We build inspection aircraft to order for power-plant operators, each for one named customer with its own camera head. We need a six-armed multirotor drone (a hexacopter) that one pilot can fly round stacks, boiler houses and lines.

1. Volume: 40 aircraft a year.
2. Carry a 1 kg camera head, and hold it through 3 g in gusts and hard turns.
3. Fly 20 minutes with that head, on six-cell 22.2 V packs, which the customers' chargers serve.
4. Stay under control and land safely after any one motor or propeller stops.
5. Measure no more than 1.7 m across with everything turning, and weigh no more than 11 kg ready to fly, without the head.
6. Accept the customers' heads as they are. They hang on a 16 mm (5/8 inch) photographic spigot with a plain cross hole for an M4 screw 5 mm from its tip, and must neither drop nor turn. They take 12 V at 1.5 A, a serial control line and a video line through one eight-pole M8 plug (IEC 61076-2-104), and the video must reach the ground live.
7. Leave room underneath for a head 350 mm tall and 300 mm across while the aircraft stands on the ground.
8. Stand safely on a 10 degree slope, and take touchdowns at 1 m/s without damage.
9. Work outdoors in dry weather. A shower on the way home must not upset the flight.
10. Let a crew change a broken arm on site in 15 minutes with hand tools and no soldering, and swap packs with no tools.
11. Let the pilot tell nose from tail in the air, and stop every rotor from the ground.

We are a machine shop with a small assembly bench and two fitters. We cannot lay up or cut composites, so anything of that kind must arrive finished.

## Design

**What it must lift and survive**

1. **Loads.** At the brief's limits the aircraft weighs 11 + 1 = 12 kg, or 118 N: 19.6 N per arm in hover. I ask 45 N of each arm for seconds, 2.3 times hover, and size the arms for it. The head at 3 g pulls 30 N. For landing I take 300 N on each foot. If the force on three feet grows evenly to that, they stop 12 kg from 1 m/s in 6 J / (450 − 118 N) = 18 mm, which flexing legs and rubber soles have to give.

**Losing a motor inside 1.7 m**

2. **Two rotors on each arm, one above the other.** Six larger single rotors would hover on less power. But when one stops, its opposite must nearly stop too, and four are left with poor control. Twelve 15 inch rotors in one ring need a radius of at least 381 / (2 sin 15°) = 736 mm, so 1,853 mm across. Stacked pairs fit, and the survivor keeps its arm flying: it needs up to 19.6 N for seconds, which the motor has yet to show. The price is that the lower rotor works in the upper one's wash.
3. **Rotor layout.** The motors sit 550 mm from the centre, on arms that rise 9 degrees, and lean 3 degrees inward. The swept width is 1,488 mm, with about 165 mm between neighbouring tips. All upper rotors turn clockwise from above and all lower ones anticlockwise, so each arm's torques cancel. Seen from its own nut every rotor turns clockwise, so one left-hand adapter serves all twelve and drag tightens the nut.
4. **Motors.** Hover takes an estimated 1,600 W, or 133 W per motor. At 65 turns a second that is at most 133 / 408 = 0.33 N m. After one rotor fails and its opposite is stopped, ten carry 118 / 10 = 11.8 N each all the way down, at up to 0.33 × 12 / 10 = 0.40 N m. A stator 12 mm long, rated at 0.35, would fall 0.05 short, so it is 16 mm long: 0.35 × 16 / 12 = 0.47 N m rated, and 0.6 peak. A direct-driven 400 rpm/V outrunner gives this with no reducer, on its own two ball bearings.

**Power for twenty minutes**

5. **Packs.** Two 16 Ah packs in parallel hold 2 × 16 × 22.2 = 710 Wh. Twenty minutes at 1,600 W takes 533 Wh, three quarters of that. They lie on top, either side of the centre, each held by a strap and hook-and-loop tape. Under the hub, beside the equipment, two of the legs would pass through them.
6. **One branch per motor.** Peak torque draws 25 A, so each motor has its own 40 A controller and 30 A fuse on a central power board. A fault in a branch stops one rotor only. Twelve branches draw 300 A at most, 150 A per pack, which the 7 mm bullet plugs carry. These plugs are also the main switch.

**Arms that come off without a soldering iron**

7. **Tube.** A bought carbon tube, 25 × 23 mm, arrives cut and cross-drilled. At the bracket's mouth 45 N × 356 mm = 16 N m, or 37 MPa on its 435 mm³ section modulus. Its bore passes six 2.6 mm phase leads over a 3 mm cross bolt.
8. **Bracket.** A folding hinge would still have to be undone to replace a broken arm, so the arm plugs in. Two slit rings, 65 mm apart in one milled 6061 bracket, hold the tube; the inner ring sees about 250 N. Knurled knobs close the outer ring and a bolt the inner one, while the cross bolt sets roll and retains the arm. Keyed plugs on the controllers are reached through windows in the top plate.
9. **Motor mount.** An open milled frame carries a motor on a plate at each face. The two mounts at the nose are red, the rest black.

**A hub stiff enough for the legs**

10. **Two plates, 48 mm apart.** A landing foot puts 300 N × 226 mm = 68 N m into the hub. One 2 mm plate, even 100 mm wide, would see about 1,000 MPa. Two plates turn it into a push and a pull of 1.4 kN. On a 3 mm dowel in 2 mm plate that is about 230 MPa in bearing. 7075-T6 yields at about twice that, while 6061 would have little in hand. Thirteen spacers tie the plates; four near the middle keep the top one from buckling.
11. **Three legs.** Three always stand firm, and they fit alternate bays between six arms. Each is a 20 × 18 mm carbon tube splayed 23 degrees. At its socket the landing bends it at 61 N m / 270 mm³ = 226 MPa, too close to yield for a 6061 tube.

**Camera, compass and autopilot**

12. **Head.** Two small plates hang under the hub. The upper carries the radios; the lower carries the video transmitter, the M8 outlet and a socket for the spigot, with a wing screw and an M4 safety screw.
13. **Autopilot.** It rides on four soft balls of 0.54 N/mm. With 64 g on them it rings at 29 Hz upright, well under the 65 Hz of hover. A polycarbonate dome covers it, with a 0.5 mm gap under the rim to let rain out. Each controller reports its rotor's speed back on the signal wire. When a rotor stops, or a motor races without its propeller, the autopilot cuts that motor and the opposite arm's rotor on the other level, which keeps lift and torque balanced.
14. **Compass.** The satellite receiver and compass stand on a mast at the tail, nearly level with the pack tops; the packs' leads leave at the nose end. A pin in the mast's foot holds the heading.

**Making forty a year**

- Hub plates, tiers and trays: routed from one 2 mm sheet, with rounded inside corners for the cutter and no tooling.
- Motor plates: laser-cut 6061.
- Brackets, mounts, leg sockets: milled 6061, with tube seats bored and slit in tilted fixtures.
- Spacers, knobs, posts, payload socket, mast parts: turned 6061.
- Dome: vacuum-formed over a male tool, with a drafted skirt. Feet: EPDM pressed in a two-part mould.
- Power board: etched and cut in FR4 by a circuit-board maker. Battery pads: cut from foam sheet.
- Bought: motors, beech propellers, adapters, tubes, controllers, radios, packs, connectors. Most screws are M3.

**Assembly and service**

1. Build each arm with its motors and leads; fit brackets and legs with their dowels.
2. Solder the power board's sockets and battery leads on the bench. Mask the contacts of the board and the controllers, and brush both with protective lacquer.
3. Load the bottom plate, set brackets and legs on it, and close the top plate.
4. Slide each arm in, plugs first. Fit the cross bolt and tighten both rings, then the foot screw across the slit, which would otherwise hold the slit open. Plug in its two motors.
5. Hang the payload tiers, connect the signals, and fit dome, mast and trays.
6. Load the autopilot's program, with its response to a failed rotor. Test every output and the speed it reports, unplug, then fit propellers and packs. Pair only packs charged to the same voltage, or the fuller one drives a heavy current into the other. Join the black plugs first, then the anti-spark red pair.

To change an arm, undo its cross bolt, foot screw, inner bolt and knobs, and pull two plugs. The knobs alone do not free it. On the two side arms the pack and its tray come off first, because they cover the windows over the plugs.

**Check against the brief**

- 40 a year: no process needs more than simple tooling, but 15 milled parts in each aircraft make 600 a year. The machine hours and the two fitters' hours have still to be worked out.
- 1 kg at 3 g: met; under 200 MPa in the two hanging plates, where 7075-T6 yields at about 500, even with the 30 N sideways at the middle of a 350 mm head hung just clear of the ground. That is 30 N × 259 mm = 7.8 N m, half on each side of the socket; a strip only 30 mm wide would see 194 MPa.
- 20 minutes: to be tested; hover power is an estimate and grows with the mass. The packs are six-cell, 22.2 V, with a seven-way balance plug; whether the customers' chargers take that plug and the 7 mm bullets is to be asked.
- One motor out: to be tested; the surviving rotor's margin is for seconds, until the autopilot has stopped the opposite one. The pilot must then land, and from a stack that takes longer. Each of the ten rotors left needs up to 0.40 N m, against 0.47 rated. That holds while hover at 12 kg takes no more than 0.47 × 408 × 10 = 1,900 W, which is to be measured. In its seconds alone the survivor needs up to 0.33 × 19.6 / 9.8 = 0.66 N m, above the 0.6 peak. The 0.33 counts the motor's losses too, so whether 0.6 N m gives 19.6 N is also to be measured. Unless it does, the stator must grow to 16 × 0.66 / 0.6 = 18 mm, and the mass with it. A bought autopilot may come without the response to a failed rotor, which must then be programmed before release.
- 1.7 m: met, 1,488 mm.
- 11 kg: not certain yet. The parts add up to 10.2 kg, and wires and board components to an estimated 0.5 kg. That makes 10.7 kg, with 0.3 kg left for the pack fuses; to be weighed with them fitted.
- Spigot, supply and control line: met; a 16.2 mm bore, an M4 screw through the cross hole against dropping and turning, 2 A at 12 V for the head's 1.5 A and the transmitter's 0.33 A, and a serial line to the M8 outlet. Live video: to be tested; the aircraft has the transmitter, and the ground needs a receiver to suit.
- Room for the head: met; 410 mm under the lowest fitting, 60 mm more than the head, and 183 mm from the centre to the legs at that height. Room above the head for the M8 plug and its cable depends on the spigot's length, which each customer must state; a short one needs a longer socket.
- 10 degree slope: met. The tipping edge is 178 mm out; even with all the mass at the packs' mid-height it tips at 16 degrees.
- 1 m/s touchdown: to be tested by dropping.
- Shower: to be tested. The motors are open, and the board and controllers lie under a windowed plate. Water there could stop every rotor, so both are lacquered, with their contacts masked.
- Arm change in 15 minutes: to be tested. No soldering, and packs without tools: met.
- Nose marking: to be tested at the distances flown; the two red mounts are small, and if they don't show, the nose needs larger red surfaces or a lamp. Stopping all rotors from the transmitter: to be tested on each aircraft; a button on the hub arms them.

Two more weak spots are left. The packs have no main fuse, only branch fuses. A short ahead of those can start a fire, so before release each red lead must get a fuse close to its pack; its rating has to be worked out, to pass 150 A for seconds, to let one pack bring the aircraft down alone, and to break the current of a shorted pack, which the pack's maker has to state. The red leads also need a new route, with a straight long enough for the fuse and its lugs. One red battery lead passes about 120 mm from the compass, so its error must be measured under current. The pack fuses are not yet in the model.

design.py (build123d, millimetres) builds the pieces and their assembly, and ends with product, the parts list, where each made piece names the folder of its shop programs. Its other words: bodies: what moves as one, the first standing still; joins: how the copies of a body hold; joints: a tree, each at 0 in the pose drawn; cables: drawn only; order: each copy with the way it comes from, and how far; show: about six seconds of the product at work; yearly: how many are made in a year; spec: the ratings, loads, sizes and flows of such a product; drives: what moves each axis; tools: tool points with their payload; balances: it walks, flies, swims or balances. Part 1 of 3:

FILE: design.py
"""Coaxial twelve-rotor hexacopter: six arms, a pair of direct-driven outrunners on each, three legs, two top batteries."""

import functools
import math

from build123d import *


def sin(a):
    return math.sin(math.radians(a))


def cos(a):
    return math.cos(math.radians(a))


def tan(a):
    return math.tan(math.radians(a))


def turned(point, a):
    """A point of the plan, turned by a about the origin."""
    x, y = point
    return x * cos(a) - y * sin(a), x * sin(a) + y * cos(a)


def ring_of(radius, count, first=0):
    return [turned((radius, 0), first + 360 * k / count) for k in range(count)]


def four(x, y):
    return [(x, y), (-x, y), (-x, -y), (x, -y)]


# ---------------------------------------------------------------- layout
ARM_AZIMUTHS = (0, 60, 120, 180, 240, 300)
NOSE_ARMS = (1, 2)
LEG_AZIMUTHS = (90, 210, 330)
FREE_BAYS = (30, 150, 270)
MOTOR_R, MOUNT_Z = 550, 566
DIHEDRAL, CANT = 9, 3  # the arms rise outward, the motors lean inward
UPPER_BLADES = (88, -13, -17, 109, 27, -48)
LOWER_BLADES = (92, -29, -27, 79, 25, 37)
DECK_Z, HUB_GAP = 498, 48  # top of the bottom plate, and the room above it
PLATE_T = 2
TOP_Z = DECK_Z + HUB_GAP + PLATE_T
PITCH = {2.5: 0.45, 3: 0.5, 4: 0.7, 6: 1, 7: 0.75, 8: 0.5}
M3_CLEAR, M3_DEPTH, CHIP_ROOM = 3.4, 7, 2  # blind holes are drilled CHIP_ROOM past their thread
BREAK, LEAD_IN, SLIT = 0.3, 0.5, 1.5
DOWEL_D, DOWEL_L, DOWEL_GRIP, DOWEL_PLAY, REAM_STOCK = 3, 8, 0.02, 0.1, 0.2  # ISO 2338 m6: tight in a fitting, free in a plate
DOWEL_DEPTH = DOWEL_L - PLATE_T

# ---------------------------------------------------------------- arm
ARM_D, ARM_BORE, ARM_LENGTH = 25, 23, 395
TUBE_PLAY, WIRE_BORE = 0.05, 22  # on a tube ground to h9, which stops on the step between its seat and the wire bore
CROSS_AT, CROSS_HOLE = 7, 3.1  # from each end of the tube: a cross pin or bolt sets its roll and keeps it in
COLLAR_PIN = (3, 1.8, 28)  # spring pin ISO 8752
MOUNT_HALF, MOUNT_NOSE, MOUNT_FLAT, MOUNT_H = 32, 38, 18, 34
MOUNT_ROOM, MOUNT_ROOM_NOSE, MOUNT_ROOM_FLAT, MOUNT_ROOM_BACK = 25, 31, 15.5, 27.5
MOUNT_LOBES, MOUNT_LOBE_R = [(27.5, 11.5), (13, 24.5), (-13, 24.5)], 5.5  # lightening between the screws
MOUNT_WINDOW, NOSE_WINDOW = (28, 22, 4), (18, 22, 4)
LEAD_NOTCH_W, LEAD_NOTCH_H = 12, 11
CORNER_SCREWS = four(22.5, 22.5)
SIDE_SCREWS = four(3.5, MOUNT_HALF - 3.5) + [(MOUNT_NOSE - 3.5, y) for y in (-3.5, 3.5)]
COLLAR_X, COLLAR_D, COLLAR_L, COLLAR_STOP = -34, 29, 32, 2
COLLAR_TILT = DIHEDRAL - CANT
LUG_W, LUG_DROP, LUG_BLEND = 12, 21, 5.5
COLLAR_PINCH, COLLAR_PINCH_DROP, SPOT_FACE = (-27, -18), 17, 6.5
SAW_D, COLLAR_SAW = 40, (-23, -29)  # where the saw stops in the collar
COLLAR = Pos(COLLAR_X, 0, MOUNT_H / 2) * Rot(0, -COLLAR_TILT, 0)
COLLAR_CROSS = COLLAR * Pos(-COLLAR_STOP - CROSS_AT, 0, 0)
MOUNT = Pos(MOTOR_R, 0, MOUNT_Z) * Rot(0, -CANT, 0)
TUBE_ROOT = MOUNT * COLLAR * Pos(-COLLAR_STOP - ARM_LENGTH, 0, 0)
MOTOR_PLATE_HOLE, MOTOR_PLATE_VENT, MOTOR_PLATE_VENTS = 11, 12, ring_of(17.5, 4)

BRACKET_R, BRACKET_W, CHEEK_T = 120, 34, 2
BRACKET_HEEL, BRACKET_REACH, BRACKET_CHIN = 40, 72, 20.5  # along the deck; along the tube from its root; under the tube's axis
BRACKET_AXIS = Pos(-BRACKET_R, 0, -DECK_Z) * TUBE_ROOT
BRACKET_POCKET, BRACKET_SILL, POCKET_R = (10, 66), (19, 12), 6.5  # the sill's length and height
BRACKET_TOP_SCREWS = [(x, y) for x in (5, 68.3) for y in (-13, 13)]
BRACKET_FOOT_SCREWS = [(14.5, -12.5), (14.5, 12.5)]
BRACKET_TOP_DOWEL, BRACKET_FOOT_DOWEL = (5, 0), (14.5, -6.5)
BRACKET_PINCH, BRACKET_CROSS = [(6, 4.7), (71.5, 15.3)], BRACKET_AXIS * Pos(CROSS_AT, 0, 0)
CHEEK_WINDOW, CHEEK_HOLE, CHEEK_SLOT = [(18, 14), (18, 43.5), (45, 43.5)], (49, 32, 7), (44, 13, 20, 6.5)
KNOB_D, KNOB_H, KNOB_NECK_D, KNOB_NECK_H = 13, 8, 8, 2.5
KNOB_ROD = BRACKET_W + 2 * KNOB_H  # a knob on each end: one is locked on the rod, and is held while the other is turned

# ---------------------------------------------------------------- bought motor and its propeller adapter, from the mounting face
BASE_D, BASE_T, BASE_TUBE_D, BASE_H = 42, 4, 17, 28
BASE_STEP_D, STACK_Z, STACK_H = 20, 9.5, 16
BASE_SCREWS = ring_of(12.5, 4, 45)  # four M3 on a 25 circle, the usual outrunner face
BASE_VENT_R, BASE_VENT_W, BASE_VENT_ARC, BASE_LEAD_W = 15.3, 7, 26, 8.5
BEARING_W, BEARING_ROOM, RUNNING_PLAY = 4, 11, 0.05  # its two ball bearings are drawn as part of the base
STATOR_D, STATOR_TEETH, WINDING_R, WINDING_HEAD = 37, 18, (11, 16.8), 2.3
MAGNETS, MAGNET_T, MAGNET_W = 24, 2, 4
CAN_D, CAN_BORE, CAN_Z, CAN_H = 44, 41.6, 7, 22
BELL_Z = CAN_Z + CAN_H
BELL_RIM, BELL_H, BELL_TOP_D = 1.5, 9, 22
BELL_SPIGOT, BELL_BORE, BELL_CEILING, BELL_CEILING_D = 2.5, 39, 3, 22
BELL_SPOKES, BELL_WINDOW, BELL_WINDOW_R = 6, [(11.5, -4.4), (17.7, -7.9), (19, 0), (17.7, 7.9), (11.5, 4.4)], 2.8
SHAFT_D, SHAFT_COLLAR_D, SHAFT_TAIL, SHAFT_PILOT, CLIP_D, CLIP_T = 5, 7, 3, 2, 9, 1.2
ADAPTER_Z = BELL_Z + BELL_H
ADAPTER_D, ADAPTER_H, ADAPTER_SEAT, FLUTE_W = 22, 8, 3.5, 5.5
ADAPTER_SCREW_R, ADAPTER_SCREW_AZIMUTHS, M25_CLEAR = 7.75, (60, 180, 300), 2.9
ADAPTER_SCREWS = [turned((ADAPTER_SCREW_R, 0), a) for a in ADAPTER_SCREW_AZIMUTHS]
PILOT_D, PILOT_DEPTH = 5.02, 3
SERRATIONS, SERRATION_R, SERRATION_DEPTH = [a + b for a in (0, 120, 240) for b in (-20, 0, 20)], 6, 0.4  # grip the wooden hub
STUD_D, STUD_L, STUD_TIP, STUD_RELIEF_D, STUD_RELIEF = 6, 20, 0.7, 4.7, (9, 11)  # M6 left hand, so that the drag tightens the nut
WASHER_D, WASHER_BORE, WASHER_T, WASHER_CHAMFER = 16, 6.2, 1.5, 0.5
DISC_D, DISC_BORE, DISC_T = 12.5, 6.2, 0.7  # DIN 2093 A, 1 high when free, screwed down flat: keeps 500 N on a wooden hub that dries
NUT_D, NUT_H, NUT_SKIRT, NUT_TIP_D, NUT_TIP_Z = 12.5, 18, 4, 4.6, 16.8
NUT_THREAD, TOMMY_D, TOMMY_Z = 8.5, 2.5, 11.2

# ---------------------------------------------------------------- bought propeller, 15 x 5.5 inch
PROP_Z = ADAPTER_Z + ADAPTER_H
PROP_HUB_T, PROP_BORE, PROP_PITCH = 11, 6.1, 140
# radius, leading edge, trailing edge, thickness, share of the helix angle, share of the aerofoil's shape
BLADE = [(0, 13, -13, 12.6, 0, 0), (7, 12.1, -12.1, 11.9, 0, 0), (14, 10.6, -10.4, 10.2, 0.05, 0.1), (22, 10, -9.8, 7.8, 0.24, 0.4),
         (32, 11, -11.6, 6, 0.46, 0.8), (45, 12.4, -14.2, 4.8, 0.68, 1), (60, 13.6, -16.2, 4.2, 0.86, 1), (78, 14.6, -17.2, 4, 1, 1),
         (98, 14.8, -17, 3.7, 1, 1), (118, 14, -15.8, 3.3, 1, 1), (138, 12.6, -13.8, 2.9, 1, 1), (156, 10.6, -11.6, 2.6, 1, 1),
         (170, 8.2, -9.6, 2.3, 1, 1), (180, 5.6, -8, 2, 1, 1), (186, 3, -6.8, 1.9, 1, 1), (190.5, -0.4, -5.2, 1.7, 1, 1)]
BLADE_CAMBER, BLADE_POINTS = 0.03, 24

# ---------------------------------------------------------------- legs
LEG_D, LEG_BORE, LEG_SPLAY, FOOT_R = 20, 18, 23, 368  # FOOT_R: where the leg's axis meets the floor
SOCKET_R = FOOT_R - DECK_Z * tan(LEG_SPLAY)
SOCKET_AXIS = Rot(0, -LEG_SPLAY, 0)
SOCKET_W, SOCKET_LUG, SOCKET_SHOULDER, SOCKET_FOOT_T, SOCKET_BLEND = 25, 18.5, 10, 8, 4
SOCKET_MOUTH = SOCKET_W / 2 * tan(LEG_SPLAY)
SOCKET_STOP, SOCKET_PINCH, SOCKET_PINCH_OUT = 43.5, (12, 34), 14.5
SOCKET_FOOT_END, SOCKET_HEAD_END = -30, -44
SOCKET_FOOT_SCREWS, SOCKET_HEAD_SCREWS = [(-25.5, -7.5), (-25.5, 7.5)], [(-39, -7.5), (-39, 7.5)]
SOCKET_FOOT_DOWEL, SOCKET_HEAD_DOWEL = (SOCKET_FOOT_SCREWS[0][0], 0), (SOCKET_HEAD_SCREWS[0][0], 0)  # take the shear of a landing
FOOT_D, FOOT_H, FOOT_SOLE, FOOT_ROUND, FOOT_CUFF_D, FOOT_BELLY, FOOT_BORE = 29, 30, 6, 7, 24, 16, 19.7
FOOT_LIFT = FOOT_ROUND + (FOOT_D / 2 - FOOT_ROUND) * sin(LEG_SPLAY) - FOOT_ROUND * cos(LEG_SPLAY)
FOOT_PLACE = Pos(FOOT_R - FOOT_LIFT * tan(LEG_SPLAY), 0, FOOT_LIFT) * SOCKET_AXIS
LEG_LENGTH = (DECK_Z - FOOT_LIFT) / cos(LEG_SPLAY) + SOCKET_STOP - FOOT_SOLE

# ---------------------------------------------------------------- hub
# half a lobe of each main plate, from its arm toward a leg and toward a free bay
TOP_LEG_SIDE, TOP_FREE_SIDE = [(195, 19), (176, 35), (161, 50), (143, 50), (133, 53.7)], [(195, 19), (166, 31), (140.5, 40.7)]
DECK_LEG_SIDE, DECK_FREE_SIDE = [(160, 15), (175, 22), (170, 42), (161, 50), (143, 50), (133, 53.7)], [(160, 15), (179, 20), (176, 34), (140.5, 40.7)]
OUTLINE_R, WINDOW_R = 6, 5
LOBE_WINDOW, SIDE_WINDOW = (148, 26, 18), [(88, 15), (120, 14), (112, 36), (96, 33)]
DOME_SLOT, DOME_SLOT_Y = (52, 10), 51  # cable ways under the dome
BAY_WINDOW, DECK_HOLE_D, DECK_WINDOW = [(60, 0), (120, -27), (120, 27)], 70, (76, 30, 26)
TRAY_BAYS, TRAY_BAY_WINDOW, TOP_HOLE_D = (30, 150, 210, 330), (92, 32, 18), 44  # under the batteries and the dome
TIE_SLOT, TIE_R, TIE_W, TIE_T = (6.5, 3.2), 81, 3.6, 1.1
SPACER_D, TIER_DROP, SHORT_SPACER = 6, 34, 24
INNER_SPACERS = [turned((60, 0), a) for a in TRAY_BAYS]  # keep the top plate from buckling under the arms' lift
HUB_SPACERS = INNER_SPACERS + [turned((132, 0), a) for a in FREE_BAYS] + [turned((155, y), a) for a in LEG_AZIMUTHS for y in (-41, 41)]
TIER_SIZE, TIER_SPACERS, TIER_WAIST = (152, 184), four(68, 84), 10
TIER_WINDOWS = [(-36, 90, 60), (23, 18, 42), (60, 80, 14)]  # y, width and length
TIER_Z = DECK_Z - PLATE_T - TIER_DROP - PLATE_T
PAYLOAD_SIZE, PAYLOAD_SPACERS, PAYLOAD_WAIST = (116, 124), four(52, 56), 14
PAYLOAD_WINDOW, PAYLOAD_WINDOWS = 18, four(33, 36)
PAYLOAD_Z = TIER_Z - SHORT_SPACER - PLATE_T
PAYLOAD_D, PAYLOAD_H, SPIGOT_D, SPIGOT_DEPTH, WING_Z = 30, 22, 16, 18, 8  # takes the 16 mm (5/8 inch) camera spigot
SPIGOT_PLAY, SAFETY_Z, SAFETY_SEAT, SAFETY_SPOT, M4_CLEAR = 0.2, 13, 14, 8, 4.5  # an M4 through the spigot's safety hole, 5 from its tip
PAYLOAD_SCREWS = ring_of(11.5, 3, 60)
OUTLET_AT, OUTLET_HOLE, OUTLET_NECK, OUTLET_NECK_L, OUTLET_BODY = (14, 32), 8.2, 8, 9, (11, 6)  # M8 eight-pole socket to IEC 61076-2-104, for the payload
ANTENNA_AT, ANTENNA_D, ANTENNA_L, ANTENNA_HOLE = (-14, -38), 8.5, 26, 9.5

DOME_R, DOME_SKIRT, DOME_DRAFT, DOME_T, DOME_SHEET = 73, 12, 3, 1.1, 2
DOME_GAP = 0.5  # under the trimmed rim, lets rain out
DOME_POST_D, DOME_POST_H, DOME_POST_THREAD, DOME_POST_AZIMUTHS = 8, 16, 5.5, (45, 135, 225, 315)
DOME_POST_R = DOME_R - DOME_T - DOME_POST_D / 2 - 0.1
# Four hollow balls of 0.54 N/mm (0.09 sideways) under 64 g ring at 29 and 12 Hz; the rotors hover at 65 turns a second
DAMPERS, DAMPER_D, DAMPER_H, DAMPER_WALL = four(31, 24), 14, 12, 0.7
DAMPER_NECK, DAMPER_LIP = 6, (8.5, 1.2)
PILOT_TRAY, PILOT_SIZE = (74, 70), (50, 82, 16)
PILOT_Z = TOP_Z + DAMPER_H + PLATE_T
MAST_AT, MAST_D, MAST_LENGTH, MAST_SOCKET = (0, -115), 5, 92, 8
MAST_FOOT_D, MAST_FOOT_T, MAST_BOSS_D, MAST_FOOT_H = 20, 3, 12, 15
MAST_PIN_D, MAST_PIN_L, MAST_PIN_AT, GLUE_GAP = 2, 6, (0, 7.7), 0.05  # the pin keeps the compass's heading
SEAT_D, SEAT_T, SEAT_BOSS_D, SEAT_H = 34, 2, 9, 10
SEAT_Z = TOP_Z + MAST_FOOT_H - 2 * MAST_SOCKET + MAST_LENGTH
PUCK_D, PUCK_H = 65, 8
BUTTON_AT, BUTTON_HOLE, BUTTON_NECK, BUTTON_NECK_L, BUTTON_LUGS = (0, 94), 7.2, 7, 6, 4.8

BATTERY_X, BATTERY_SIZE, BATTERY_END, END_RECESS = 123, (66, 205, 87), (52, 71, 15), 2
TRAY_SIZE, TRAY_SPACERS = (70, 190), [(-27, -82), (-27, 82), (24, -30), (24, 30)]
TRAY_WINDOW, TRAY_WINDOWS = (36, 44), (-56, 0, 56)
PAD_SIZE, PAD_HOLE = (66, 148, 4), 6.5  # the holes leave the tray's screws free
TAPE_SIZE, TAPE_Y = (40, 20, PAD_SIZE[2]), 85  # 16 cm2 of hook-and-loop keep a pack from sliding up to 110 N
BALANCE_PLUG, BALANCE_DROP, BALANCE_PITCH = (17.5, 5.7, 7.8), 32, 2.5  # seven-way JST XH, for the charger
STRAP_W, STRAP_T, BUCKLE = 20, 1.5, (26, 25, 3)
TRAY_Z = TOP_Z + SHORT_SPACER
BATTERY_Z = TRAY_Z + PLATE_T + PAD_SIZE[2]
PLUG_D, PLUG_L = 12, 34

# ---------------------------------------------------------------- electrics
BOARD_R, BOARD_T, BOARD_LIFT = 55, 1.6, 4
BOARD_SCREWS, BOARD_HOLE = ring_of(48, 6, 30), 3.2
BOARD_TOP = DECK_Z + BOARD_LIFT + BOARD_T
ESC_R, ESC_SIZE, ESC_SIDE = 58, (40, 22, 8), 11.5
ESC_FEED_X, ESC_SIGNAL_X, ESC_SOCKET_X = 8, 15, 35
# width and pitch of the poles: XT30 for a controller's supply, MR30 for a motor; both are keyed by two cut corners
XT30, MR30 = (10.2, 5), (11.4, 3.5)
POWER_DEPTH, POWER_BASE, POWER_NOSE, POWER_SHROUD, POWER_CAP, POWER_WALL = 5.2, 3.5, 6, 10, 5, 0.6
POWER_MATED = POWER_BASE + POWER_SHROUD + POWER_CAP
FEED_AT, FEED_PIN, FEED_HOLE, PACK_WIRE_HOLE = (49, 7), (1.7, 3), 1.8, 5
PLUS_PITCH = 7  # both plus leads stand in one plated slot
PLUS_PADS, MINUS_PADS = [(-PLUS_PITCH / 2, 0), (PLUS_PITCH / 2, 0)], [(-22, 23), (22, 23)]
PILOT_SOCKET, VIDEO_SOCKET, PAYLOAD_SOCKET = (27, 4), (-5, -37), (4, -37)
RADIO_SIZE, RECEIVER_AT, TELEMETRY_AT, VIDEO_SIZE = (28, 48, 12), (-26, 24), (26, 24), (44, 26, 10)
# width, height, length in the socket and length outside: a JST GH plug of one way, and the three-pin 2.54 servo plug
GH_PLUG, GH_PITCH, SERVO_PLUG, PLUG_GRIP = (2.5, 4.15, 2.7, 3), 1.25, (2.54, 7.62, 6, 8), 0.04
# the ports in the autopilot's lid: x, y and ways; no two have as many ways, and their headers (2 wider than a plug) stand 4 apart or more
PORTS = {"puck": (-16, 32, 8), "button": (0, 32, 2), "power": (16, 32, 6), "receiver": (-16, 18, 3), "gimbal": (0, 18, 5), "telemetry": (16, 18, 4)}
OUTPUT_X, VIDEO_PORT_X, VIDEO_WAYS = [3.4 * (k - 5.5) for k in range(12)], 10, 4
BATTERY_LEAD_D, LEAD_TIE_W, LEAD_TIE_T = 6.4, 2.5, 1  # 8 AWG in silicone


# ================================================================ sketches and tools
def half_section(points):
    """The half section (radius, z) of a turned piece."""
    with BuildSketch(Plane.XZ) as section:
        Polygon(*points, align=None)
    return section.sketch


def rounded(points, radius):
    with BuildSketch() as outline:
        Polygon(*points, align=None)
        fillet(outline.vertices(), radius)
    return outline.sketch


def waisted(size, waist):
    """A four-eared plate whose sides are drawn in."""
    x, y, ear = size[0] / 2, size[1] / 2, 16
    quarter = [(x - waist, y - ear - 2 * waist), (x, y - ear), (x, y), (x - ear, y), (x - ear - 2 * waist, y - waist)]
    half = quarter + [(-u, v) for u, v in reversed(quarter)]
    return rounded(half + [(-u, -v) for u, v in half], OUTLINE_R)


@functools.cache
def tapped(size, depth, blind=True):
    """A tapped hole from z = 0 down, with its chip room and drill point."""
    r, core, floor = size / 2, (size - PITCH[size]) / 2, -depth - CHIP_ROOM
    foot = [(core, -depth), (core, floor), (0, floor - core * tan(31))] if blind else [(0, -depth)]
    with BuildPart() as hole:
        revolve(half_section([(0, 0), (r, 0), (r, -depth), *foot]), Axis.Z)
    return hole.part


@functools.cache
def dowel_hole():
    """From z = 0 down: reamed as deep as the dowel stands in it, and drilled further."""
    r, core, floor = (DOWEL_D - DOWEL_GRIP) / 2, (DOWEL_D - REAM_STOCK) / 2, -DOWEL_DEPTH - 1
    with BuildPart() as hole:
        revolve(half_section([(0, 0), (r, 0), (r, -DOWEL_DEPTH), (core, -DOWEL_DEPTH), (core, floor), (0, floor - core * tan(20))]), Axis.Z)
    return hole.part


def along_y(x, y, z):
    """A place whose z points to -y."""
    return Pos(x, y, z) * Rot(90, 0, 0)


FLIP = Rot(180, 0, 0)
OUTWARD = Rot(0, 90, 0)
ON_FLOOR = (Align.CENTER, Align.CENTER, Align.MIN)


# ================================================================ hub plates
def hub_outline(leg_side, free_side):
    third = [(x, -y) for x, y in reversed(leg_side)] + free_side
    third += [turned((x, -y), 60) for x, y in reversed(free_side)] + [turned(p, 60) for p in leg_side]
    return rounded([turned(p, a) for a in (0, 120, 240) for p in third], OUTLINE_R)


def on_arms(points):
    return [turned((BRACKET_R + x, y), a) for a in ARM_AZIMUTHS for x, y in points]


def on_legs(points):
    return [turned((SOCKET_R + x, y), a) for a in LEG_AZIMUTHS for x, y in points]


TOP_SCREWS = on_arms(BRACKET_TOP_SCREWS) + on_legs(SOCKET_HEAD_SCREWS) + HUB_SPACERS
DECK_SCREWS = on_arms(BRACKET_FOOT_SCREWS) + on_legs(SOCKET_FOOT_SCREWS) + HUB_SPACERS
TOP_DOWELS = on_arms([BRACKET_TOP_DOWEL]) + on_legs([SOCKET_HEAD_DOWEL])
DECK_DOWELS = on_arms([BRACKET_FOOT_DOWEL]) + on_legs([SOCKET_FOOT_DOWEL])
MAST_PIN = (MAST_AT[0] + MAST_PIN_AT[0], MAST_AT[1] + MAST_PIN_AT[1])
TRAY_POSTS = [turned((BATTERY_X + x, y), a) for a in (0, 180) for x, y in TRAY_SPACERS]
DOME_POSTS = [turned((DOME_POST_R, 0), a) for a in DOME_POST_AZIMUTHS]


def make_top_plate():
    with BuildPart() as plate:
        with BuildSketch():
            add(hub_outline(TOP_LEG_SIDE, TOP_FREE_SIDE))
            with PolarLocations(LOBE_WINDOW[0], 6):
                SlotOverall(*LOBE_WINDOW[1:], mode=Mode.SUBTRACT)
            with PolarLocations(0, 6):
                for side in (1, -1):
                    add(rounded([(x, side * y) for x, y in SIDE_WINDOW], WINDOW_R), mode=Mode.SUBTRACT)
            with Locations(*[Rot(0, 0, a) * Pos(TRAY_BAY_WINDOW[0], 0) for a in TRAY_BAYS]):
                SlotOverall(*TRAY_BAY_WINDOW[1:], mode=Mode.SUBTRACT)
            Circle(TOP_HOLE_D / 2, mode=Mode.SUBTRACT)
            with Locations((0, DOME_SLOT_Y), (0, -DOME_SLOT_Y)):
                SlotOverall(*DOME_SLOT, mode=Mode.SUBTRACT)
        extrude(amount=PLATE_T)
        with Locations(*TOP_SCREWS, *TRAY_POSTS, *DOME_POSTS, MAST_AT):
            Hole(M3_CLEAR / 2)
        with Locations(*TOP_DOWELS):
            Hole((DOWEL_D + DOWEL_PLAY) / 2)
        with Locations(MAST_PIN):
            Hole((MAST_PIN_D + DOWEL_PLAY) / 2)
        with Locations(*DAMPERS):
            Hole(DAMPER_NECK / 2)
        with Locations(BUTTON_AT):
            Hole(BUTTON_HOLE / 2)
    return plate.part


def make_bottom_plate():
    with BuildPart() as plate:
        with BuildSketch():
            add(hub_outline(DECK_LEG_SIDE, DECK_FREE_SIDE))
            Circle(DECK_HOLE_D / 2, mode=Mode.SUBTRACT)
            with PolarLocations(0, 6, start_angle=30):
                add(rounded(BAY_WINDOW, WINDOW_R), mode=Mode.SUBTRACT)
            with PolarLocations(DECK_WINDOW[0], 6):
                SlotOverall(*DECK_WINDOW[1:], mode=Mode.SUBTRACT)
            beside = ESC_SIDE + ESC_SIZE[1] / 2 + TIE_SLOT[1] / 2
            with PolarLocations(TIE_R, 6), Locations((0, beside), (0, -beside)):
                SlotOverall(*TIE_SLOT, mode=Mode.SUBTRACT)
        extrude(amount=PLATE_T)
        with Locations(*DECK_SCREWS, *TIER_SPACERS, *BOARD_SCREWS):
            Hole(M3_CLEAR / 2)
        with Locations(*DECK_DOWELS):
            Hole((DOWEL_D + DOWEL_PLAY) / 2)
    return plate.part


def make_equipment_plate():
    with BuildPart() as plate:
        with BuildSketch():
            add(waisted(TIER_SIZE, TIER_WAIST))
            for y, width, length in TIER_WINDOWS:
                with Locations((0, y)):
                    RectangleRounded(width, length, OUTLINE_R, mode=Mode.SUBTRACT)
        extrude(amount=PLATE_T)
        with Locations(*TIER_SPACERS, *PAYLOAD_SPACERS):
            Hole(M3_CLEAR / 2)
    return plate.part


def make_payload_plate():
    with BuildPart() as plate:
        with BuildSketch():
            add(waisted(PAYLOAD_SIZE, PAYLOAD_WAIST))
            with Locations(*PAYLOAD_WINDOWS):
                Circle(PAYLOAD_WINDOW / 2, mode=Mode.SUBTRACT)
        extrude(amount=PLATE_T)
        with Locations(*PAYLOAD_SPACERS, *PAYLOAD_SCREWS):
            Hole(M3_CLEAR / 2)
        with Locations(ANTENNA_AT):
            Hole(ANTENNA_HOLE / 2)
        with Locations(OUTLET_AT):
            Hole(OUTLET_HOLE / 2)
    return plate.part


def make_battery_tray():
    x, y, waist = TRAY_SIZE[0] / 2, TRAY_SIZE[1] / 2, BATTERY_SIZE[0] / 2
    side = [(x, -y), (x, -STRAP_W), (waist, -STRAP_W / 2 - 2), (waist, STRAP_W / 2 + 2), (x, STRAP_W), (x, y)]
    with BuildPart() as tray:
        with BuildSketch():
            add(rounded(side + [(-u, -v) for u, v in side], WINDOW_R))
            with Locations(*[(0, v) for v in TRAY_WINDOWS]):
                RectangleRounded(*TRAY_WINDOW, OUTLINE_R, mode=Mode.SUBTRACT)
        extrude(amount=PLATE_T)
        with Locations(*TRAY_SPACERS):
            Hole(M3_CLEAR / 2)
    return tray.part


def make_battery_pad():
    with BuildPart() as pad:
        with BuildSketch():
            RectangleRounded(*PAD_SIZE[:2], WINDOW_R)
        extrude(amount=PAD_SIZE[2])
        with Locations(*[(x, y) for x, y in TRAY_SPACERS if abs(y) < PAD_SIZE[1] / 2]):
            Hole(PAD_HOLE / 2)
    return pad.part


def make_autopilot_tray():
    with BuildPart() as tray:
        with BuildSketch():
            RectangleRounded(*PILOT_TRAY, OUTLINE_R)
            RectangleRounded(*TRAY_WINDOW, OUTLINE_R, mode=Mode.SUBTRACT)
        extrude(amount=PLATE_T)
        with Locations(*DAMPERS):
            Hole(DAMPER_NECK / 2)
    return tray.part


def make_spacer(length):
    with BuildPart() as spacer:
        Cylinder(SPACER_D / 2, length, align=ON_FLOOR)
        chamfer(spacer.edges().filter_by(GeomType.CIRCLE), BREAK)
        with Locations(Pos(0, 0, length), FLIP):
            add(tapped(3, M3_DEPTH), mode=Mode.SUBTRACT)
    return spacer.part


def make_hub_spacer():
    return make_spacer(HUB_GAP)


def make_tier_spacer():
    return make_spacer(TIER_DROP)


def make_short_spacer():
    return make_spacer(SHORT_SPACER)


def make_payload_socket():
    with BuildPart() as socket:
        Cylinder(PAYLOAD_D / 2, PAYLOAD_H, align=ON_FLOOR)
        Cylinder((SPIGOT_D + SPIGOT_PLAY) / 2, SPIGOT_DEPTH, align=ON_FLOOR, mode=Mode.SUBTRACT)
        chamfer(socket.edges().group_by(Axis.Z)[0] + socket.edges().group_by(Axis.Z)[-1], LEAD_IN)
        with Locations(*[(x, y, PAYLOAD_H) for x, y in PAYLOAD_SCREWS]):
            add(tapped(3, M3_DEPTH), mode=Mode.SUBTRACT)
        with Locations(Pos(PAYLOAD_D / 2, 0, WING_Z) * OUTWARD):
            add(tapped(4, PAYLOAD_D / 2, blind=False), mode=Mode.SUBTRACT)
        with Locations(along_y(0, 0, SAFETY_Z) * FLIP):
            Cylinder(4 / 2, 2 * PAYLOAD_D, mode=Mode.SUBTRACT)
            Cylinder(M4_CLEAR / 2, PAYLOAD_D, align=ON_FLOOR, mode=Mode.SUBTRACT)
            with Locations((0, 0, SAFETY_SEAT)):
                Cylinder(SAFETY_SPOT / 2, PAYLOAD_D, align=ON_FLOOR, mode=Mode.SUBTRACT)
    return socket.part


# ================================================================ dome and mast
def dome_section(radius):
    """The half section of a solid dome: a sphere on a drafted skirt."""
    x, z = radius * cos(DOME_DRAFT), DOME_SKIRT + radius * sin(DOME_DRAFT)
    with BuildSketch(Plane.XZ) as section:
        with BuildLine():
            Polyline((0, DOME_SKIRT + radius), (0, DOME_GAP), (x + (z - DOME_GAP) * tan(DOME_DRAFT), DOME_GAP), (x, z))
            CenterArc((0, DOME_SKIRT), radius, DOME_DRAFT, 90 - DOME_DRAFT)
        make_face()
    return section.sketch


DOME_SCREW = Pos(0, 0, DOME_SKIRT) * OUTWARD


def make_dome():
    with BuildPart() as dome:
        revolve(dome_section(DOME_R), Axis.Z)
        revolve(dome_section(DOME_R - DOME_T), Axis.Z, mode=Mode.SUBTRACT)
        with Locations(*[Rot(0, 0, a) * Pos(DOME_R, 0, 0) * DOME_SCREW for a in DOME_POST_AZIMUTHS]):
            Cylinder(M3_CLEAR / 2, 6 * DOME_T, mode=Mode.SUBTRACT)
    return dome.part


def make_dome_post():
    with BuildPart() as post:
        Cylinder(DOME_POST_D / 2, DOME_POST_H, align=ON_FLOOR)
        chamfer(post.edges().filter_by(GeomType.CIRCLE), BREAK)
        with Locations(FLIP):
            add(tapped(3, DOME_POST_THREAD), mode=Mode.SUBTRACT)
        with Locations(DOME_SCREW):
            Cylinder(3 / 2, 2 * DOME_POST_D, mode=Mode.SUBTRACT)
    return post.part


MAST_HOLE = MAST_D + 2 * GLUE_GAP
MAST_FOOT_SIDE = [(MAST_BOSS_D / 2 - 1, MAST_FOOT_H), (MAST_BOSS_D / 2, MAST_FOOT_H - 1), (MAST_BOSS_D / 2, MAST_FOOT_T),
                  (MAST_FOOT_D / 2 - LEAD_IN, MAST_FOOT_T), (MAST_FOOT_D / 2, MAST_FOOT_T - LEAD_IN), (MAST_FOOT_D / 2, 0)]


def make_mast_foot():
    with BuildPart() as foot:
        revolve(half_section([(0, MAST_FOOT_H), *MAST_FOOT_SIDE, (0, 0)]), Axis.Z)
        with Locations((0, 0, MAST_FOOT_H)):
            Hole(MAST_HOLE / 2, MAST_SOCKET)
        with Locations(FLIP):
            add(tapped(3, MAST_FOOT_H, blind=False), mode=Mode.SUBTRACT)
        with Locations(MAST_PIN_AT):
            Hole((MAST_PIN_D - DOWEL_GRIP) / 2)
    return foot.part


SEAT_SIDE = [(SEAT_BOSS_D / 2 - LEAD_IN, 0), (SEAT_BOSS_D / 2, LEAD_IN), (SEAT_BOSS_D / 2, SEAT_H - SEAT_T),
             (SEAT_D / 2 - LEAD_IN, SEAT_H - SEAT_T), (SEAT_D / 2, SEAT_H - SEAT_T + LEAD_IN), (SEAT_D / 2, SEAT_H)]


def make_puck_seat():
    with BuildPart() as seat:
        revolve(half_section([(0, 0), *SEAT_SIDE, (0, SEAT_H)]), Axis.Z)
        Cylinder(MAST_HOLE / 2, MAST_SOCKET, align=ON_FLOOR, mode=Mode.SUBTRACT)
    return seat.part


# ================================================================ arm
def on_side(place, u, v):
    """A point of a slanted frame, as (x, z) of the piece."""
    p = (place * Pos(u, 0, v)).position
    return p.X, p.Z


def bracket_outline():
    chin, axis = on_side(BRACKET_AXIS, BRACKET_REACH, -BRACKET_CHIN), on_side(BRACKET_AXIS, BRACKET_REACH, 0)
    brow = (axis[0] - (HUB_GAP - axis[1]) * tan(DIHEDRAL), HUB_GAP)
    return rounded([(0, 0), (BRACKET_HEEL, 0), chin, brow, (0, HUB_GAP)], 1)


def cheek_windows():
    with BuildSketch() as windows:
        add(rounded(CHEEK_WINDOW, 3.5))
        with Locations(CHEEK_HOLE[:2]):
            Circle(CHEEK_HOLE[2] / 2)
        with Locations(CHEEK_SLOT[:2]):
            SlotOverall(*CHEEK_SLOT[2:], rotation=DIHEDRAL)
    return windows.sketch


def bracket_pocket(start):
    x, y = BRACKET_POCKET[1], BRACKET_W / 2 - CHEEK_T
    return rounded([(start, -y), (x, -y), (x, y), (start, y)], POCKET_R)


def make_arm_bracket():
    """Two slit clamp rings, 65 apart, between two cheeks."""
    with BuildPart() as bracket:
        extrude(Plane.XZ * bracket_outline(), BRACKET_W / 2, both=True)
        extrude(bracket_pocket(BRACKET_SILL[0]), HUB_GAP, mode=Mode.SUBTRACT)
        extrude(Plane.XY.offset(BRACKET_SILL[1]) * bracket_pocket(BRACKET_POCKET[0]), HUB_GAP, mode=Mode.SUBTRACT)
        extrude(Plane.XZ * cheek_windows(), BRACKET_W, both=True, mode=Mode.SUBTRACT)
        seat = (ARM_D + TUBE_PLAY) / 2
        with Locations(BRACKET_AXIS * OUTWARD):
            Cylinder(WIRE_BORE / 2, 20, mode=Mode.SUBTRACT)
            Cylinder(seat, BRACKET_REACH, align=ON_FLOOR, mode=Mode.SUBTRACT)
            with Locations((0, 0, BRACKET_REACH - LEAD_IN)):
                Cone(seat, seat + 2 * LEAD_IN, 2 * LEAD_IN, align=ON_FLOOR, mode=Mode.SUBTRACT)
        with Locations(BRACKET_AXIS):
            Box(3 * BRACKET_REACH, SLIT, HUB_GAP, align=(Align.CENTER, Align.CENTER, Align.MAX), mode=Mode.SUBTRACT)
        with Locations(*[along_y(x, 0, z) for x, z in BRACKET_PINCH]):
            Cylinder(M3_CLEAR / 2, BRACKET_W, mode=Mode.SUBTRACT)
        with Locations(*[Pos(x, y, HUB_GAP) for x, y in BRACKET_TOP_SCREWS], *[Pos(x, y, 0) * FLIP for x, y in BRACKET_FOOT_SCREWS]):
            add(tapped(3, M3_DEPTH), mode=Mode.SUBTRACT)
        with Locations(BRACKET_CROSS * along_y(0, 0, 0)):
            Cylinder(CROSS_HOLE / 2, BRACKET_W, mode=Mode.SUBTRACT)
        with Locations(Pos(*BRACKET_TOP_DOWEL, HUB_GAP), Pos(*BRACKET_FOOT_DOWEL, 0) * FLIP):
            add(dowel_hole(), mode=Mode.SUBTRACT)
    return bracket.part


KNOB_SIDE = [(KNOB_NECK_D / 2, 0), (KNOB_NECK_D / 2, KNOB_NECK_H), (KNOB_D / 2 - LEAD_IN, KNOB_NECK_H), (KNOB_D / 2, KNOB_NECK_H + LEAD_IN),
             (KNOB_D / 2, KNOB_H - LEAD_IN), (KNOB_D / 2 - LEAD_IN, KNOB_H)]


def make_pinch_knob():
    """A knurled M3 nut."""
    with BuildPart() as knob:
        revolve(half_section([(3 / 2, 0), *KNOB_SIDE, (3 / 2, KNOB_H)]), Axis.Z)
    return knob.part


def mount_plan(back):
    """The octagon of the motor mount; its side toward the hub lies at x = -back."""
    a, b = MOUNT_HALF, MOUNT_FLAT
    half = [(MOUNT_NOSE, a + b - MOUNT_NOSE), (b, a), (-b, a), (-back, a + b - back)]
    return rounded(half + [(x, -y) for x, y in reversed(half)], 3)


def mount_room():
    a, b = MOUNT_ROOM, MOUNT_ROOM_FLAT
    half = [(MOUNT_ROOM_NOSE, a + b - MOUNT_ROOM_NOSE), (b, a), (-b, a), (-MOUNT_ROOM_BACK, a + b - MOUNT_ROOM_BACK)]
    with BuildSketch() as room:
        add(rounded(half + [(x, -y) for x, y in reversed(half)], MOUNT_LOBE_R))
        with Locations(*[(x, side * y) for x, y in MOUNT_LOBES for side in (-1, 1)]):
            Circle(MOUNT_LOBE_R)
    return room.sketch


def collar_section():
    """Across the tube: the collar, with its pinch lug below."""
    with BuildSketch() as section:
        Circle(COLLAR_D / 2)
        Rectangle(LUG_W, LUG_DROP, align=(Align.CENTER, Align.MAX))
        fillet(section.vertices().group_by(Axis.Y)[1], LUG_BLEND)
        fillet(section.vertices().group_by(Axis.Y)[0], 1)
    return section.sketch


def mount_window(size):
    with BuildSketch() as window:
        RectangleRounded(*size)
    return window.sketch


def collar_slit():
    """Where the slitting saw runs, in from the collar's mouth."""
    with BuildSketch() as slit, Locations((COLLAR_SAW[0] - COLLAR_L / 2, COLLAR_SAW[1])):
        SlotCenterToCenter(COLLAR_L, SAW_D)
    return slit.sketch


def make_motor_mount():
    shoulder = Plane(COLLAR * Plane.YZ.location)
    with BuildPart() as mount:
        extrude(mount_plan(-COLLAR_X + 3), MOUNT_H / 2, both=True)
        split(bisect_by=shoulder, keep=Keep.TOP)
        extrude(shoulder * collar_section(), -COLLAR_L)
        extrude(mount_room(), MOUNT_H / 2, both=True, mode=Mode.SUBTRACT)
        extrude(Plane.XZ * mount_window(MOUNT_WINDOW), MOUNT_HALF, both=True, mode=Mode.SUBTRACT)
        extrude(Plane.YZ * mount_window(NOSE_WINDOW), MOUNT_NOSE, mode=Mode.SUBTRACT)
        with Locations((-MOUNT_HALF, 0, -MOUNT_H / 2)):
            Box(MOUNT_HALF / 2, LEAD_NOTCH_W, LEAD_NOTCH_H, align=ON_FLOOR, mode=Mode.SUBTRACT)
        seat = (ARM_D + TUBE_PLAY) / 2
        with Locations(COLLAR * Rot(0, -90, 0)):
            Cylinder(WIRE_BORE / 2, 20, mode=Mode.SUBTRACT)
            with Locations((0, 0, COLLAR_STOP)):
                Cylinder(seat, COLLAR_L, align=ON_FLOOR, mode=Mode.SUBTRACT)
            with Locations((0, 0, COLLAR_L - LEAD_IN)):
                Cone(seat, seat + 2 * LEAD_IN, 2 * LEAD_IN, align=ON_FLOOR, mode=Mode.SUBTRACT)
        extrude(COLLAR * (Plane.XZ * collar_slit()), SLIT / 2, both=True, mode=Mode.SUBTRACT)
        with Locations(*[COLLAR * along_y(x, 0, -COLLAR_PINCH_DROP) for x in COLLAR_PINCH]):
            Cylinder(3 / 2, 2 * LUG_W, mode=Mode.SUBTRACT)
            Cylinder(M3_CLEAR / 2, LUG_W, align=ON_FLOOR, mode=Mode.SUBTRACT)
            with Locations((0, 0, LUG_W / 2)):
                Cylinder(SPOT_FACE / 2, LUG_W, align=ON_FLOOR, mode=Mode.SUBTRACT)
        with Locations(COLLAR_CROSS * along_y(0, 0, 0)):
            Cylinder(COLLAR_PIN[0] / 2, 2 * COLLAR_D, mode=Mode.SUBTRACT)
        with Locations(*[Pos(x, y, MOUNT_H / 2) for x, y in CORNER_SCREWS], *[Pos(x, y, -MOUNT_H / 2) * FLIP for x, y in CORNER_SCREWS]):
            add(tapped(3, M3_DEPTH), mode=Mode.SUBTRACT)
        with Locations(*[Pos(x, y, MOUNT_H / 2) for x, y in SIDE_SCREWS]):
            add(tapped(3, MOUNT_H / 2, blind=False), mode=Mode.SUBTRACT)
    return mount.part


def make_motor_plate(screws):
    with BuildPart() as plate:
        with BuildSketch():
            add(mount_plan(MOUNT_HALF))
            with Locations(*MOTOR_PLATE_VENTS):
                Circle(MOTOR_PLATE_VENT / 2, mode=Mode.SUBTRACT)
        extrude(amount=PLATE_T)
        Hole(MOTOR_PLATE_HOLE / 2)
        with Locations(*BASE_SCREWS, *screws):
            Hole(M3_CLEAR / 2)
    return plate.part


def make_upper_motor_plate():
    """As the lower plate, with three more pairs of screws along its sides."""
    return make_motor_plate(CORNER_SCREWS + SIDE_SCREWS)


def make_lower_motor_plate():
    return make_motor_plate(CORNER_SCREWS)


# ================================================================ motor, adapter and propeller, all bought
BASE_SIDE = [(BASE_TUBE_D / 2 - BREAK, BASE_H), (BASE_TUBE_D / 2, BASE_H - BREAK), (BASE_TUBE_D / 2, STACK_Z), (BASE_STEP_D / 2, STACK_Z), (BASE_STEP_D / 2, BASE_T),
             (BASE_D / 2 - BREAK, BASE_T), (BASE_D / 2, BASE_T - BREAK), (BASE_D / 2, 0)]
BEARING_SEAT = [((SHAFT_D + RUNNING_PLAY) / 2, 0), ((SHAFT_D + RUNNING_PLAY) / 2, BEARING_W), (BEARING_ROOM / 2, BEARING_W)]


def base_vents():
    """Four cooling slots; the one toward the hub is open to the rim for the leads."""
    with BuildSketch() as vents:
        for a in (0, 90, 180, 270):
            SlotArc(Edge.make_circle(BASE_VENT_R, start_angle=a - BASE_VENT_ARC / 2, end_angle=a + BASE_VENT_ARC / 2), BASE_VENT_W)
        with Locations((-BASE_VENT_R, 0)):
            Rectangle(BASE_D / 3, BASE_LEAD_W, align=(Align.MAX, Align.CENTER))
    return vents.sketch


def make_motor_base():
    with BuildPart() as base:
        revolve(half_section([*BASE_SIDE, *BEARING_SEAT, *[(r, BASE_H - z) for r, z in reversed(BEARING_SEAT)]]), Axis.Z)
        extrude(base_vents(), BASE_T, mode=Mode.SUBTRACT)
        with Locations(*[(x, y, BASE_T) for x, y in BASE_SCREWS]):
            add(tapped(3, BASE_T, blind=False), mode=Mode.SUBTRACT)
    return base.part


BELL_SECTION = [(CAN_BORE / 2, -BELL_SPIGOT), (CAN_BORE / 2, 0), (CAN_D / 2, 0), (CAN_D / 2, BELL_RIM), (BELL_TOP_D / 2, BELL_H), (SHAFT_D / 2, BELL_H),
                (SHAFT_D / 2, BELL_CEILING), (BELL_CEILING_D / 2, BELL_CEILING), (BELL_BORE / 2, 0), (BELL_BORE / 2, -BELL_SPIGOT)]


def bell_windows():
    with BuildSketch() as windows, PolarLocations(0, BELL_SPOKES):
        add(rounded(BELL_WINDOW, BELL_WINDOW_R))
    return windows.sketch


def make_motor_bell():
    """z = 0 is the face that meets the magnet ring."""
    with BuildPart() as bell:
        revolve(half_section(BELL_SECTION), Axis.Z)
        extrude(bell_windows(), BELL_H, both=True, mode=Mode.SUBTRACT)
        with Locations(*[(x, y, BELL_H) for x, y in ADAPTER_SCREWS]):
            add(tapped(2.5, BELL_H, blind=False), mode=Mode.SUBTRACT)
    return bell.part


def make_motor_shaft():
    """With its collar above the bearings and its circlip below them, which hold the thrust both ways."""
    journal, collar, top, seat = SHAFT_D / 2, SHAFT_COLLAR_D / 2, ADAPTER_Z + SHAFT_PILOT, BELL_Z + BELL_CEILING
    with BuildPart() as shaft:
        revolve(half_section([(0, -SHAFT_TAIL), (journal, -SHAFT_TAIL), (journal, -CLIP_T), (CLIP_D / 2, -CLIP_T), (CLIP_D / 2, -RUNNING_PLAY), (journal, -RUNNING_PLAY),
                              (journal, BASE_H), (collar, BASE_H), (collar, seat), (journal, seat), (journal, top - LEAD_IN), (journal - LEAD_IN, top), (0, top)]), Axis.Z)
    return shaft.part


def adapter_flutes():
    with BuildSketch() as flutes, PolarLocations(ADAPTER_SCREW_R + ADAPTER_D / 4, 3, ADAPTER_SCREW_AZIMUTHS[0]):
        SlotCenterToCenter(ADAPTER_D / 2, FLUTE_W)
    return flutes.sketch


def make_propeller_adapter():
    stud, relief, top, (low, high) = STUD_D / 2, STUD_RELIEF_D / 2, ADAPTER_H + STUD_L, [ADAPTER_H + z for z in STUD_RELIEF]
    with BuildPart() as adapter:
        revolve(half_section([(0, 0), (ADAPTER_D / 2, 0), (ADAPTER_D / 2, ADAPTER_H), (stud, ADAPTER_H), (stud, low), (relief, low), (relief, high), (stud, high),
                              (stud, top - STUD_TIP), (stud - STUD_TIP, top), (0, top)]), Axis.Z)
        Cylinder(PILOT_D / 2, PILOT_DEPTH, align=ON_FLOOR, mode=Mode.SUBTRACT)
        extrude(Plane.XY.offset(ADAPTER_SEAT) * adapter_flutes(), ADAPTER_H, mode=Mode.SUBTRACT)
        with Locations(*ADAPTER_SCREWS):
            Hole(M25_CLEAR / 2, ADAPTER_H)
        with Locations(*[Rot(0, 0, a) * Pos(SERRATION_R, 0, ADAPTER_H) for a in SERRATIONS]):
            Box(ADAPTER_D / 2, *[SERRATION_DEPTH * math.sqrt(2)] * 2, rotation=(45, 0, 0), align=(Align.MIN, Align.CENTER, Align.CENTER), mode=Mode.SUBTRACT)
    return adapter.part


def make_propeller_washer():
    with BuildPart() as washer:
        Cylinder(WASHER_D / 2, WASHER_T, align=ON_FLOOR)
        chamfer(washer.edges().sort_by(Axis.Z)[-1], WASHER_CHAMFER)
        Hole(WASHER_BORE / 2)
    return washer.part


def nut_section():
    with BuildSketch(Plane.XZ) as section:
        with BuildLine():
            Polyline((NUT_TIP_D / 4, NUT_H), (0, NUT_H), (0, 0), (NUT_D / 2, 0), (NUT_D / 2, NUT_SKIRT))
            TangentArc((NUT_D / 2, NUT_SKIRT), (NUT_TIP_D / 2, NUT_TIP_Z), tangent=(0, 1))
            Line((NUT_TIP_D / 2, NUT_TIP_Z), (NUT_TIP_D / 4, NUT_H))
        make_face()
    return section.sketch


def make_propeller_nut():
    """A pointed M6 left-hand nut, tightened by a tommy bar."""
    with BuildPart() as nut:
        revolve(nut_section(), Axis.Z)
        with Locations(FLIP):
            add(tapped(6, NUT_THREAD), mode=Mode.SUBTRACT)
        with Locations(along_y(0, 0, TOMMY_Z)):
            Cylinder(TOMMY_D / 2, NUT_D, mode=Mode.SUBTRACT)
    return nut.part


def blade_section(radius, lead, trail, thick, helix, foil):
    """One section of a blade that lies along +x and turns anticlockwise."""
    slope, chord = helix * PROP_PITCH / (2 * math.pi * max(radius, 1)), lead - trail
    points = []
    for k in range(BLADE_POINTS):
        u, v = -sin(360 * k / BLADE_POINTS), cos(360 * k / BLADE_POINTS)
        full = math.copysign(abs(v) ** (0.5 + 0.4 * foil), v) if abs(v) > 1e-9 else 0
        z = PROP_HUB_T / 2 + slope * chord * u / 2 + foil * BLADE_CAMBER * chord * (0.5 - u * u) + thick / 2 * full * (1 + 0.25 * foil * u)
        points.append(Vector(radius, trail + chord * (1 + u) / 2, z))
    head = (points[1] - points[-1]) / 2
    return Wire([Edge.make_spline([*points, points[0]], tangents=[head, head], parameters=list(range(BLADE_POINTS + 1)), scale=False)])


def make_lower_propeller():
    """Turns anticlockwise, seen from above; the hub's underside is at z = 0."""
    blade = Solid.make_loft([blade_section(*station) for station in BLADE])
    with BuildPart() as propeller:
        with PolarLocations(0, 2):
            add(blade)
        with Locations(Pos(0, 0, PROP_HUB_T), FLIP):
            Box(PROP_HUB_T * 4, PROP_HUB_T * 4, PROP_HUB_T, align=ON_FLOOR, mode=Mode.SUBTRACT)
        Hole(PROP_BORE / 2)
    return propeller.part


def make_upper_propeller():
    """Turns clockwise, seen from above."""
    lower = make_lower_propeller()
    with BuildPart() as propeller:
        mirror(lower, about=Plane.XZ)
    return propeller.part


# ================================================================ legs
def socket_outline():
    def face(out, z):
        return out / cos(LEG_SPLAY) - z * tan(LEG_SPLAY), z

    inner, low, high = -SOCKET_W / 2, SOCKET_FOOT_T, HUB_GAP - SOCKET_FOOT_T
    with BuildSketch() as outline:
        Polygon((SOCKET_FOOT_END, 0), face(inner, 0), on_side(SOCKET_AXIS, SOCKET_LUG, SOCKET_MOUTH), face(SOCKET_LUG, HUB_GAP), (SOCKET_HEAD_END, HUB_GAP),
                (SOCKET_HEAD_END, high), face(inner, high), face(inner, low), (SOCKET_FOOT_END, low), align=None)
        fillet([outline.vertices().sort_by_distance((*face(inner, z), 0))[0] for z in (low, high)], SOCKET_BLEND)
    return outline.sketch

def make_leg_socket():
    """The origin is where the leg's axis crosses the top of the bottom plate."""
    seat = (LEG_D + TUBE_PLAY) / 2
    with BuildPart() as socket:
        extrude(Plane.XZ * socket_outline(), SOCKET_W / 2, both=True)
        with Locations(SOCKET_AXIS):
            Cylinder(seat, SOCKET_STOP, align=ON_FLOOR, mode=Mode.SUBTRACT)
            with Locations((0, 0, SOCKET_MOUTH - LEAD_IN)):
                Cone(seat + 2 * LEAD_IN, seat, 2 * LEAD_IN, align=ON_FLOOR, mode=Mode.SUBTRACT)
            with Locations(*[(SOCKET_SHOULDER + SOCKET_W / 2, side * (LUG_W + SOCKET_W) / 2, 0) for side in (-1, 1)]):
                Box(SOCKET_W, SOCKET_W, 3 * HUB_GAP, mode=Mode.SUBTRACT)
            with Locations((SOCKET_SHOULDER / 2, 0, 0)):
                Box(SOCKET_W, SLIT, 3 * HUB_GAP, align=(Align.MIN, Align.CENTER, Align.CENTER), mode=Mode.SUBTRACT)
        with Locations(*[SOCKET_AXIS * along_y(SOCKET_PINCH_OUT, 0, z) for z in SOCKET_PINCH]):
            Cylinder(3 / 2, LUG_W, mode=Mode.SUBTRACT)
            Cylinder(M3_CLEAR / 2, LUG_W, align=ON_FLOOR, mode=Mode.SUBTRACT)
        with Locations(*[Pos(x, y, HUB_GAP) for x, y in SOCKET_HEAD_SCREWS], *[Pos(x, y, 0) * FLIP for x, y in SOCKET_FOOT_SCREWS]):
            add(tapped(3, SOCKET_FOOT_T + SOCKET_BLEND / 2, blind=False), mode=Mode.SUBTRACT)
        with Locations(Pos(*SOCKET_HEAD_DOWEL, HUB_GAP), Pos(*SOCKET_FOOT_DOWEL, 0) * FLIP):
            Hole((DOWEL_D - DOWEL_GRIP) / 2, SOCKET_FOOT_T + SOCKET_BLEND / 2)
    return socket.part


def make_foot():
    with BuildPart() as foot:
        revolve(half_section([(0, 0), (FOOT_D / 2, 0), (FOOT_D / 2, FOOT_BELLY), (FOOT_D / 2 - 1, FOOT_BELLY + 5), (FOOT_CUFF_D / 2 + LEAD_IN, FOOT_BELLY + 6),
                              (FOOT_CUFF_D / 2, FOOT_H), (FOOT_BORE / 2 + LEAD_IN, FOOT_H), (FOOT_BORE / 2, FOOT_H - 2), (FOOT_BORE / 2, FOOT_SOLE), (0, FOOT_SOLE)]), Axis.Z)
        fillet(foot.edges().group_by(Axis.Z)[0], FOOT_ROUND)
    return foot.part


# ================================================================ power board
FEED_SOCKETS = [Rot(0, 0, a) * Pos(FEED_AT[0], side * FEED_AT[1], 0) for side in (1, -1) for a in ARM_AZIMUTHS]


def poles(socket):
    """Plus and minus of an XT30, in plan."""
    return [tuple((socket * Pos(0, side * XT30[1] / 2, 0)).position)[:2] for side in (1, -1)]


def make_power_board():
    with BuildPart() as board:
        with BuildSketch():
            Circle(BOARD_R)
            SlotCenterToCenter(PLUS_PITCH, PACK_WIRE_HOLE, mode=Mode.SUBTRACT)
        extrude(amount=BOARD_T)
        with Locations(*BOARD_SCREWS):
            Hole(BOARD_HOLE / 2)
        with Locations(*MINUS_PADS):
            Hole(PACK_WIRE_HOLE / 2)
        with Locations(*[pole for socket in FEED_SOCKETS for pole in poles(socket)]):
            Hole(FEED_HOLE / 2)
    return board.part


# ================================================================ bought parts
def make_ring(outer, bore, height):
    with BuildPart() as ring:
        Cylinder(outer / 2, height, align=ON_FLOOR)
        if bore:
            Hole(bore / 2)
    return ring.part


def make_screw(d, length, head_d, head_h, key, button=False):
    top = [(head_d / 2, 0.25), (head_d / 2 - 0.25, 0.4 * head_h), (0.2 * head_d + 0.1, head_h)] if button else [(head_d / 2, 0.9 * head_h), (0.45 * head_d, head_h)]
    with BuildPart() as screw:
        revolve(half_section([(0, -length), (d / 2 - 0.35, -length), (d / 2, 0.35 - length), (d / 2, 0), (head_d / 2, 0), *top, (0, head_h)]), Axis.Z)
        with BuildSketch(Plane.XY.offset(head_h)):
            RegularPolygon(key / 2, 6, major_radius=False)
        extrude(amount=-0.55 * head_h, mode=Mode.SUBTRACT)
    return screw.part


def make_button_screw(length):
    return make_screw(3, length, 5.7, 1.65, 2, button=True)


def make_cap_screw(length):
    return make_screw(3, length, 5.5, 3, 2.5)


def make_pin(d, length):
    with BuildPart() as pin:
        Cylinder(d / 2, length, align=ON_FLOOR)
        chamfer(pin.edges().filter_by(GeomType.CIRCLE), d / 10)
    return pin.part


def make_rod(d, length):
    with BuildPart() as rod:
        Cylinder(d / 2, length, align=(Align.CENTER, Align.CENTER, Align.MAX))
    return rod.part


def make_arm_tube():
    """Its two cross holes are drilled in one holding, so that they lie in one plane."""
    with BuildPart() as tube:
        add(make_ring(ARM_D, ARM_BORE, ARM_LENGTH))
        with Locations(along_y(0, 0, CROSS_AT), along_y(0, 0, ARM_LENGTH - CROSS_AT)):
            Cylinder(CROSS_HOLE / 2, 2 * ARM_D, mode=Mode.SUBTRACT)
    return tube.part


def make_block(size):
    with BuildPart() as block:
        Box(*size, align=ON_FLOOR)
    return block.part


def make_nut(d, flats, height, insert=0.0):
    with BuildPart() as nut:
        with BuildSketch():
            RegularPolygon(flats / 2, 6, major_radius=False)
        extrude(amount=height)
        if insert:
            Cylinder(0.46 * flats, height + insert, align=ON_FLOOR)
        Hole(d / 2)
    return nut.part


def make_stator():
    """An 18-slot lamination stack with its coils; z = 0 is the stack's underside."""
    inner, outer = WINDING_R
    with BuildPart() as stator:
        Cylinder(STATOR_D / 2, STACK_H, align=ON_FLOOR)
        with PolarLocations(STATOR_D / 2, STATOR_TEETH, 180 / STATOR_TEETH):
            Box(3, 1.5, STACK_H, align=ON_FLOOR, mode=Mode.SUBTRACT)
        with Locations((0, 0, -WINDING_HEAD)), PolarLocations((inner + outer) / 2, STATOR_TEETH):
            Box(outer - inner, 3.6, STACK_H + 2 * WINDING_HEAD, align=ON_FLOOR)
        Hole(BASE_TUBE_D / 2)
    return stator.part


def make_magnet_ring():
    with BuildPart() as ring:
        Cylinder(CAN_D / 2, CAN_H, align=ON_FLOOR)
        Hole(CAN_BORE / 2)
        with Locations((0, 0, STACK_Z - CAN_Z)), PolarLocations(CAN_BORE / 2 - MAGNET_T, MAGNETS):
            Box(MAGNET_T + 0.2, MAGNET_W, STACK_H, align=(Align.MIN, Align.CENTER, Align.MIN))
    return ring.part
